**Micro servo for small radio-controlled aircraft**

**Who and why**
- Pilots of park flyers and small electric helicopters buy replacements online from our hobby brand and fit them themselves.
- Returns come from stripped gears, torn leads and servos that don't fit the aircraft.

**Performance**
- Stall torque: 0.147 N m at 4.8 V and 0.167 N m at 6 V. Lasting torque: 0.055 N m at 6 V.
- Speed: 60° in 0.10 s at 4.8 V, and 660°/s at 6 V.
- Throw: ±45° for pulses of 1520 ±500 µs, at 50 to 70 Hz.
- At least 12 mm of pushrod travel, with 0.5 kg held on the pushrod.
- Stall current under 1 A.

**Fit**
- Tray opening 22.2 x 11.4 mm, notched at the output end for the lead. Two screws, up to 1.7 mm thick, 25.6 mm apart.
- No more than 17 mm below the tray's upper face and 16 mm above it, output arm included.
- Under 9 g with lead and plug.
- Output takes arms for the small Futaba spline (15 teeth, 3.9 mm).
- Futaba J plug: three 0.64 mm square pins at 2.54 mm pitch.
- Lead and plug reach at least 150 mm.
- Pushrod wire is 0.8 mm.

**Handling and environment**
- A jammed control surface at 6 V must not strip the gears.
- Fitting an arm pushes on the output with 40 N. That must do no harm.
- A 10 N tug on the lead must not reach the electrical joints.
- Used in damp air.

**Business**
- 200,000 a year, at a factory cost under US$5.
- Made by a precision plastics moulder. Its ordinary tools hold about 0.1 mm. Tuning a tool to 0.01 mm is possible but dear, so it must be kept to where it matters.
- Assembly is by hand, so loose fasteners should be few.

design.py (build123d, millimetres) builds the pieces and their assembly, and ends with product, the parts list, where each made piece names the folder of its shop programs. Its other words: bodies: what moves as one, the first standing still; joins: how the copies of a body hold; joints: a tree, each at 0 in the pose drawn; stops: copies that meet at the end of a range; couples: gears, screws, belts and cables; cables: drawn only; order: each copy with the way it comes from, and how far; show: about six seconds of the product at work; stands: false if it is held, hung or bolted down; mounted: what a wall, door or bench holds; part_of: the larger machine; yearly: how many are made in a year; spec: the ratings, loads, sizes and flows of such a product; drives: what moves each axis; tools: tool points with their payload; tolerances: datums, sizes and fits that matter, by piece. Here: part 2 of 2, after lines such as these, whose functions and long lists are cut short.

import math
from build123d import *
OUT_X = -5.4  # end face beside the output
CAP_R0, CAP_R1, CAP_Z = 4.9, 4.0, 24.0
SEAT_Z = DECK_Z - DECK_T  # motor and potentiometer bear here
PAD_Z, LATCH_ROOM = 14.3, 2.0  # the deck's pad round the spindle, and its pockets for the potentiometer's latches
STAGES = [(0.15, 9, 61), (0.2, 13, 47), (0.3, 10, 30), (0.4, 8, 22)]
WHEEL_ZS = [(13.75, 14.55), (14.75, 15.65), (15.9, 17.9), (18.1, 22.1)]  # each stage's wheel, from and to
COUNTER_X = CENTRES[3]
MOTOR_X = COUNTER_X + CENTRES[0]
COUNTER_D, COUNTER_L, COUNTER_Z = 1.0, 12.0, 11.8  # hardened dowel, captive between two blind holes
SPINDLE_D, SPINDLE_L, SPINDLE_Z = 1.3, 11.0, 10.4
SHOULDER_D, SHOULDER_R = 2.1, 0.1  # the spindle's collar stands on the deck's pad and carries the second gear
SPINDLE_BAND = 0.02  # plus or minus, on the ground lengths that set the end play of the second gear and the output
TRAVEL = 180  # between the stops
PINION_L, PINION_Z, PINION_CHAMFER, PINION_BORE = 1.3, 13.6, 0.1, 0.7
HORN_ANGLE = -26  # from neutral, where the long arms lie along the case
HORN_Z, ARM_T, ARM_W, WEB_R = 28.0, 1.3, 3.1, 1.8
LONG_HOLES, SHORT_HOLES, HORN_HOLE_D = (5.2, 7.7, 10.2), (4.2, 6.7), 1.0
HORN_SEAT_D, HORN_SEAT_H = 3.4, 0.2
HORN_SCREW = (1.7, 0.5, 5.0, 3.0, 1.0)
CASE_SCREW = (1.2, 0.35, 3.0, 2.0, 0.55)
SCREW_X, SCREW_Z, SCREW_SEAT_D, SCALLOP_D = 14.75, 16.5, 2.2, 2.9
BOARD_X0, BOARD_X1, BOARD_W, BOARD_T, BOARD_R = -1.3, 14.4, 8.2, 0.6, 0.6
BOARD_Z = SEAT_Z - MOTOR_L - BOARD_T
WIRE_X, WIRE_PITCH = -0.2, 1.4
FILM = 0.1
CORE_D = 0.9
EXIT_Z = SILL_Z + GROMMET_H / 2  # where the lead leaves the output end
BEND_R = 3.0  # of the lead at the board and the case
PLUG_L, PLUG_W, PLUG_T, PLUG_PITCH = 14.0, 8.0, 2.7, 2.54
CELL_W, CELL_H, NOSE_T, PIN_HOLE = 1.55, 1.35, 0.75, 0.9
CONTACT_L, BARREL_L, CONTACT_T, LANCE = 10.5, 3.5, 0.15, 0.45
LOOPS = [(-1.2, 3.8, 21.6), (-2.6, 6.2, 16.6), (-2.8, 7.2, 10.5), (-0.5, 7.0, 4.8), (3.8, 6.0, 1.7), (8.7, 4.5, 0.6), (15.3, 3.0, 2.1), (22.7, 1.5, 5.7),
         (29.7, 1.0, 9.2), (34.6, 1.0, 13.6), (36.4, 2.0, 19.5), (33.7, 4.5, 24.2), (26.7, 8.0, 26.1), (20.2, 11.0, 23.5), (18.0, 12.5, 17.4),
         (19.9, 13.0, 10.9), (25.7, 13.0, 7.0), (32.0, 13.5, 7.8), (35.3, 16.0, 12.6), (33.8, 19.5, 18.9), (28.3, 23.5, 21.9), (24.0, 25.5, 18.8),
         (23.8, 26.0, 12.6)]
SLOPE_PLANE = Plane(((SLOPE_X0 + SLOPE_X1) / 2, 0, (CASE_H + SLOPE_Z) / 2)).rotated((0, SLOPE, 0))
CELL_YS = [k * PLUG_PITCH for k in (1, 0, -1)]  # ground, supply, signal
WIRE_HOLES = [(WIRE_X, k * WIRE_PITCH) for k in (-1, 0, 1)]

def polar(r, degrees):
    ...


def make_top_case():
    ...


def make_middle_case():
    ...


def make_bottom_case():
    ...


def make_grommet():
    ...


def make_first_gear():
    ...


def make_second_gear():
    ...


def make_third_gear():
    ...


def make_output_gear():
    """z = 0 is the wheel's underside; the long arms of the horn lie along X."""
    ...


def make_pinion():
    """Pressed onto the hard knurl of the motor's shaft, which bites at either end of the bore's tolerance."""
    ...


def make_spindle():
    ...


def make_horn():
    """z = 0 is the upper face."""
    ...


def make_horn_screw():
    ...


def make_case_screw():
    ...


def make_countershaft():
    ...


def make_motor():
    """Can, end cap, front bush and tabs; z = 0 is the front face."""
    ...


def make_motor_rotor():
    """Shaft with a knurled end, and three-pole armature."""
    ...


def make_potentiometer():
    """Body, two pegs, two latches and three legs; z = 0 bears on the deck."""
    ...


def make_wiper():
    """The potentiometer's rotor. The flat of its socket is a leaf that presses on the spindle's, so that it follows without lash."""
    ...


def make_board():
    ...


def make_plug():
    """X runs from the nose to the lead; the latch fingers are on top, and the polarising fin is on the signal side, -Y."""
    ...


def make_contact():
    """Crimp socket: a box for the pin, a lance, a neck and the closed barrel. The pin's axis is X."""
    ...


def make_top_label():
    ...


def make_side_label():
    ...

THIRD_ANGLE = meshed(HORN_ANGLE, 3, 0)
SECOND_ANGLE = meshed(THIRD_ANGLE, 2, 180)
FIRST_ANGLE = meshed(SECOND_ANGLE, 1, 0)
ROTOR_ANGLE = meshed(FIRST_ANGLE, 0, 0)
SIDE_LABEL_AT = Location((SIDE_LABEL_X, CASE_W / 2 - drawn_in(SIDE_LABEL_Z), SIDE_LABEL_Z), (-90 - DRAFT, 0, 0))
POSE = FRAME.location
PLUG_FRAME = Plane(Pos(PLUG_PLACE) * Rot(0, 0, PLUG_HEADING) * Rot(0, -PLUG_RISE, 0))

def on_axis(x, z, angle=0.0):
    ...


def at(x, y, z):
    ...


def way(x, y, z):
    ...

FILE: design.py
def core(k, finish):
    """One core of the flat lead, from its hole in the board to its contact; k is -1, 0 or 1 across the lead."""
    y, cell = k * CORE_D, CELL_YS[k + 1]
    run = [(at(*WIRE_HOLES[k + 1], BOARD_Z + BOARD_T), way(0, 0, 1)), (at(*WIRE_HOLES[k + 1], EXIT_Z - BEND_R), way(0, 0, 1)),
           (at(WIRE_X - BEND_R, y, EXIT_Z), way(-1, 0, 0)), (at(OUT_X, y, EXIT_Z), way(-1, 0, 0)), (at(OUT_X - BEND_R - 0.3, y - 0.2, EXIT_Z - BEND_R - 0.3), way(0, -0.1, -1))]
    mouth_at = PLUG_FRAME.from_local_coords((PLUG_L, cell, PLUG_T / 2))
    spine = [Vector(run[-1][0]), *map(Vector, LOOPS), mouth_at]
    for n, (before, point, after) in enumerate(zip(spine, spine[1:], spine[2:])):
        along, twist = (after - before).normalized(), math.radians(min(20 * n, 75))
        across = Vector(math.cos(twist), math.sin(twist), 0)
        run.append((tuple(point + (across - along * across.dot(along)).normalized() * y), tuple(along)))
    inward = tuple(-PLUG_FRAME.x_dir)
    run += [(tuple(mouth_at), inward), (tuple(PLUG_FRAME.from_local_coords((NOSE_T + CONTACT_L - BARREL_L + 0.5, cell, PLUG_T / 2))), inward)]
    return {"d": CORE_D, "finish": finish, "through": [["case", *step] for step in run]}


if __name__ == "__main__":
    contact = make_contact()
    assembly = Compound(children=[
        POSE * make_middle_case(),  # Middle case-1
        POSE * make_top_case(),  # Top case-1
        POSE * make_bottom_case(),  # Bottom case-1
        POSE * make_grommet(),  # Lead grommet-1
        on_axis(SCREW_X, SCREW_Z, 30) * make_case_screw(),  # Case screw-1
        on_axis(COUNTER_X, COUNTER_Z) * make_countershaft(),  # Countershaft-1
        on_axis(MOTOR_X, SEAT_Z) * make_motor(),  # Motor-1
        on_axis(MOTOR_X, SEAT_Z, ROTOR_ANGLE) * make_motor_rotor(),  # Motor rotor-1
        on_axis(MOTOR_X, PINION_Z, ROTOR_ANGLE) * make_pinion(),  # Motor pinion-1
        on_axis(COUNTER_X, WHEEL_ZS[0][0], FIRST_ANGLE) * make_first_gear(),  # First gear-1
        on_axis(0, WHEEL_ZS[1][0], SECOND_ANGLE) * make_second_gear(),  # Second gear-1
        on_axis(COUNTER_X, WHEEL_ZS[2][0], THIRD_ANGLE) * make_third_gear(),  # Third gear-1
        on_axis(0, WHEEL_ZS[3][0], HORN_ANGLE) * make_output_gear(),  # Output gear-1
        on_axis(0, SPINDLE_Z, HORN_ANGLE) * make_spindle(),  # Spindle-1
        on_axis(0, SEAT_Z) * make_potentiometer(),  # Potentiometer-1
        on_axis(0, SEAT_Z, HORN_ANGLE) * make_wiper(),  # Potentiometer rotor-1
        on_axis(0, BOARD_Z) * make_board(),  # Board-1
        on_axis(0, HORN_Z, HORN_ANGLE) * make_horn(),  # Horn-1
        on_axis(0, HORN_Z - HORN_SEAT_H, 45) * make_horn_screw(),  # Horn screw-1
        POSE * SLOPE_PLANE.offset(-FILM).location * make_top_label(),  # Top label-1
        POSE * SIDE_LABEL_AT * make_side_label(),  # Side label-1
        PLUG_FRAME.location * make_plug(),  # Plug housing-1
        *[PLUG_FRAME.location * Pos(NOSE_T, y, PLUG_T / 2) * contact for y in CELL_YS],  # Socket contact
    ])


def tapping(d, pitch, length, *head):
    return {"bought": f"thread-forming screw for plastics {d} x {length}, cross-recessed miniature pan head", "material": "steel", "finish": "blackened steel",
            "threads": [{"male": True, "d": d, "pitch": -pitch, "from": [0, 0, 0], "to": [0, 0, -length]}]}


def hinge(name, x, z):
    return {"name": name, "type": "hinge", "on": "case", "moves": name, "at": at(x, 0, z), "axis": way(0, 0, 1)}


def mesh(stage, fast, slow, pinion, wheel):
    return {"follows": fast, "drive": slow, "ratio": -STAGES[stage][2] / STAGES[stage][1], "between": [pinion, wheel]}


ABOVE, BELOW = way(0, 0, 1), way(0, 0, -1)
ENDS = [-TRAVEL / 2 - HORN_ANGLE, TRAVEL / 2 - HORN_ANGLE]
OUTER_HOLE = at(*polar(LONG_HOLES[-1], HORN_ANGLE), HORN_Z - ARM_T / 2)
MOTOR = "brushed DC motor 8 x 10.5, three poles, knurled shaft, 6 V 0.8 A stalled, 28000 rpm, 1.5 mN m"
POT = "rotary potentiometer 7 mm, carbon, 5 kOhm, 280 degrees, two pegs, hollow rotor with a sprung flat, supplied centred"
COLLAR_FACE_R = SHOULDER_D / 2 - SHOULDER_R
CONTACTS = [f"Socket contact-{k}" for k in (1, 2, 3)]

product = {
    "name": "Micro servo",
    "yearly": 200000,
    "part_of": "radio-controlled model aircraft",
    "stands": False,
    "mounted": ["Top case-1"],
    "pieces": {
        "Top case": {"folder": "top_case", "material": "PA6", "finish": "black plastic"},
        "Middle case": {"folder": "middle_case", "material": "PA6", "finish": "black plastic"},
        "Bottom case": {"folder": "bottom_case", "material": "PA6", "finish": "black plastic"},
        "Horn": {"folder": "horn", "material": "acetal (POM)", "finish": "white plastic"},
        # The four gears are one glass-filled grade, which keeps its size in damp air. Their teeth bear the stall at 6 V
        "Output gear": {"folder": "output_gear", "material": "PA6-GF30", "finish": "white plastic"},
        "Third gear": {"folder": "third_gear", "material": "PA6-GF30", "finish": "white plastic"},
        "Second gear": {"folder": "second_gear", "material": "PA6-GF30", "finish": "white plastic"},
        "First gear": {"folder": "first_gear", "material": "PA6-GF30", "finish": "white plastic"},
        # The pinion's wall is too thin to mould in plastic and its module too fine for the hobs, so it is a metal injection moulding
        "Motor pinion": {"folder": "motor_pinion", "material": "stainless steel 316", "finish": "steel"},
        "Lead grommet": {"folder": "lead_grommet", "material": "rubber NBR", "finish": "black rubber"},
        "Spindle": {"folder": "spindle", "material": "bolt steel 23MnB4", "finish": "steel"},
        "Board": {"folder": "board", "material": "FR4", "finish": "green plastic"},  # green solder mask
        "Top label": {"folder": "top_label", "material": "PET", "finish": "#2b2f30 plastic"},
        "Side label": {"folder": "side_label", "material": "PET", "finish": "#e4e4e0 plastic"},
        "Plug housing": {"folder": "plug_housing", "material": "PA6", "finish": "black plastic"},
        "Countershaft": {"bought": f"dowel pin {COUNTER_D} x {COUNTER_L:g}, hardened and ground, length +0/-0.2", "material": "hardened steel", "finish": "steel", "grams": 0.07},
        "Horn screw": tapping(*HORN_SCREW),
        "Case screw": tapping(*CASE_SCREW),
        "Motor": {"bought": MOTOR, "material": "steel", "finish": "zinc steel", "grams": 2.0},
        "Motor rotor": {"bought": MOTOR, "material": "steel", "finish": "steel", "grams": 0.8},
        "Potentiometer": {"bought": POT, "material": "plastic", "finish": "green plastic", "grams": 0.35},
        "Potentiometer rotor": {"bought": POT, "material": "plastic", "finish": "black plastic", "grams": 0.05},
        "Socket contact": {"bought": "crimp socket contact, 2.54 pitch, for 0.64 square pins, 3 A", "material": "phosphor bronze", "finish": "gold", "grams": 0.06},
    },
    # The spindle's collar and upper end are ground to length, and gauged from the collar's underside
    "tolerances": {"Spindle": {"datums": [[-COLLAR_FACE_R, 0, PAD_Z - SPINDLE_Z]],
                               "features": [{"at": point, "place": SPINDLE_BAND} for point in ([-COLLAR_FACE_R, 0, WHEEL_ZS[1][0] - SPINDLE_Z], [-SPINDLE_D / 4, 0, SPINDLE_L])]}},
    "bodies": {
        "case": ["Middle case-1"],
        "output": ["Output gear-1", "Horn-1", "Horn screw-1", "Spindle-1", "Potentiometer rotor-1"],
        "third gear": ["Third gear-1"],
        "second gear": ["Second gear-1"],
        "first gear": ["First gear-1"],
        "rotor": ["Motor rotor-1", "Motor pinion-1"],
    },
    "joins": [
        ["Countershaft-1", "Middle case-1", "press"],
        ["Motor pinion-1", "Motor rotor-1", "press"],
        ["Spindle-1", "Output gear-1", "press"],
        ["Horn-1", "Output gear-1", "press"],
        ["Motor-1", "Middle case-1", "glue"],
        ["Potentiometer-1", "Middle case-1", "snap"],
        ["Board-1", "Motor-1", "solder"],
        ["Board-1", "Potentiometer-1", "solder"],
        ["Top case-1", "Middle case-1", "snap"],  # at the output end; the case screw holds the other
        ["Bottom case-1", "Middle case-1", "snap"],
        ["Top label-1", "Top case-1", "glue"],
        *[["Side label-1", name, "glue"] for name in ("Top case-1", "Middle case-1", "Bottom case-1")],
        *[[name, "Plug housing-1", "snap"] for name in CONTACTS],
    ],
    "joints": [
        {**hinge("output", 0, CAP_Z), "range": ENDS},
        hinge("third gear", COUNTER_X, WHEEL_ZS[2][1]),
        hinge("second gear", 0, WHEEL_ZS[1][1]),
        hinge("first gear", COUNTER_X, WHEEL_ZS[0][1]),
        hinge("rotor", MOTOR_X, SEAT_Z),
    ],
    "stops": [{"joint": "output", "at": end, "between": ["Output gear-1", "Top case-1"]} for end in ENDS],
    "couples": [
        mesh(3, "third gear", "output", "Third gear-1", "Output gear-1"),
        mesh(2, "second gear", "third gear", "Second gear-1", "Third gear-1"),
        mesh(1, "first gear", "second gear", "First gear-1", "Second gear-1"),
        mesh(0, "rotor", "first gear", "Motor pinion-1", "First gear-1"),
    ],
    "drives": [{"joint": "output", "by": ["Motor-1", "Motor rotor-1"], "rated": 0.055, "peak": 0.167, "speed": 660, "brake": False}],
    "tools": [{"on": "Horn-1", "at": OUTER_HOLE, "payload_kg": 0.5}],
    # One rail: 4.8 to 6.0 V from the receiver, 0.8 A at stall, by the red and black cores to the board. Cutting it stops the servo.
    # Logic rail: 3.3 V, 3 mA, from the regulator U2 on the board.
    # Command: pulses of 1520 +-500 us at 50 to 70 Hz for +-45 degrees, by the white core to the controller U1; R6 holds it low when nothing drives it.
    # Motor: the bridge Q1 to Q4 (1.8 A), which U1 pulses once a frame, by its two tabs, soldered into the board.
    # Potentiometer: across the logic rail, 0.7 mA, read by U1 as a ratio, by its three legs, soldered into the board.
    # The final test stores neutral and throw in U1, which keeps the output 5 degrees off the stops. There is no brake, fan or stop button.
    # The flat lead is three round cores side by side, soldered into the board, bonded in the grommet and crimped in the contacts
    "cables": [core(-1, "black plastic"), core(0, "#c8201c plastic"), core(1, "white plastic")],
    "order": [
        {"put": ["Middle case-1"]},
        {"put": ["Countershaft-1"], "from": ABOVE, "travel": 6},
        {"group": "motor", "steps": [{"put": ["Motor-1", "Motor rotor-1"]}, {"put": ["Motor pinion-1"], "from": ABOVE, "travel": 3}]},
        {"put": ["@motor"], "from": BELOW, "travel": 12},
        {"put": ["Spindle-1"], "from": ABOVE, "travel": 14},
        # The output gear is pressed on with the spindle's point on an anvil, which reaches it through the open underside
        *[{"put": [name], "from": ABOVE, "travel": 12} for name in ("First gear-1", "Second gear-1", "Third gear-1", "Output gear-1")],
        {"put": ["Top case-1"], "from": ABOVE, "travel": 19},
        {"put": ["Case screw-1"], "from": ABOVE, "travel": 14},
        # With the output at mid-travel, the centred potentiometer slides onto the spindle's flat
        {"put": ["Potentiometer-1", "Potentiometer rotor-1"], "from": BELOW, "travel": 12},
        {"put": ["Board-1"], "from": BELOW, "travel": 4},
        {"put": ["Lead grommet-1"], "from": BELOW, "travel": 3},
        {"put": ["Bottom case-1"], "from": BELOW, "travel": 10},
        {"put": ["Top label-1"], "from": way(*SLOPE_PLANE.z_dir), "travel": 8},
        {"put": ["Side label-1"], "from": way(0, 1, 0), "travel": 4},
        {"put": ["Horn-1"], "from": ABOVE, "travel": 5},
        {"put": ["Horn screw-1"], "from": ABOVE, "travel": 6},
        {"put": ["Plug housing-1"], "from": [0, 0, 1], "travel": 10},
        {"put": CONTACTS, "from": tuple(PLUG_FRAME.x_dir), "travel": PLUG_L + 1},
    ],
    "show": [{"move": {"output": angle - HORN_ANGLE}, "seconds": seconds}
             for angle, seconds in ((0, 0.5), (45, 0.6), (-45, 0.9), (85, 1.3), (-85, 1.7), (HORN_ANGLE, 1.0))],
    "spec": {
        "grams": 7.8, "volts": 6, "watts": 4.8,
        "work": [{"drive": "rotor", "by": "motor", "out": "output", "travel": TRAVEL, "newtons": 167, "rated": 1.41}],
        "loads": [{"joint": "output", "newton_metres": 0.188}],
    },
}
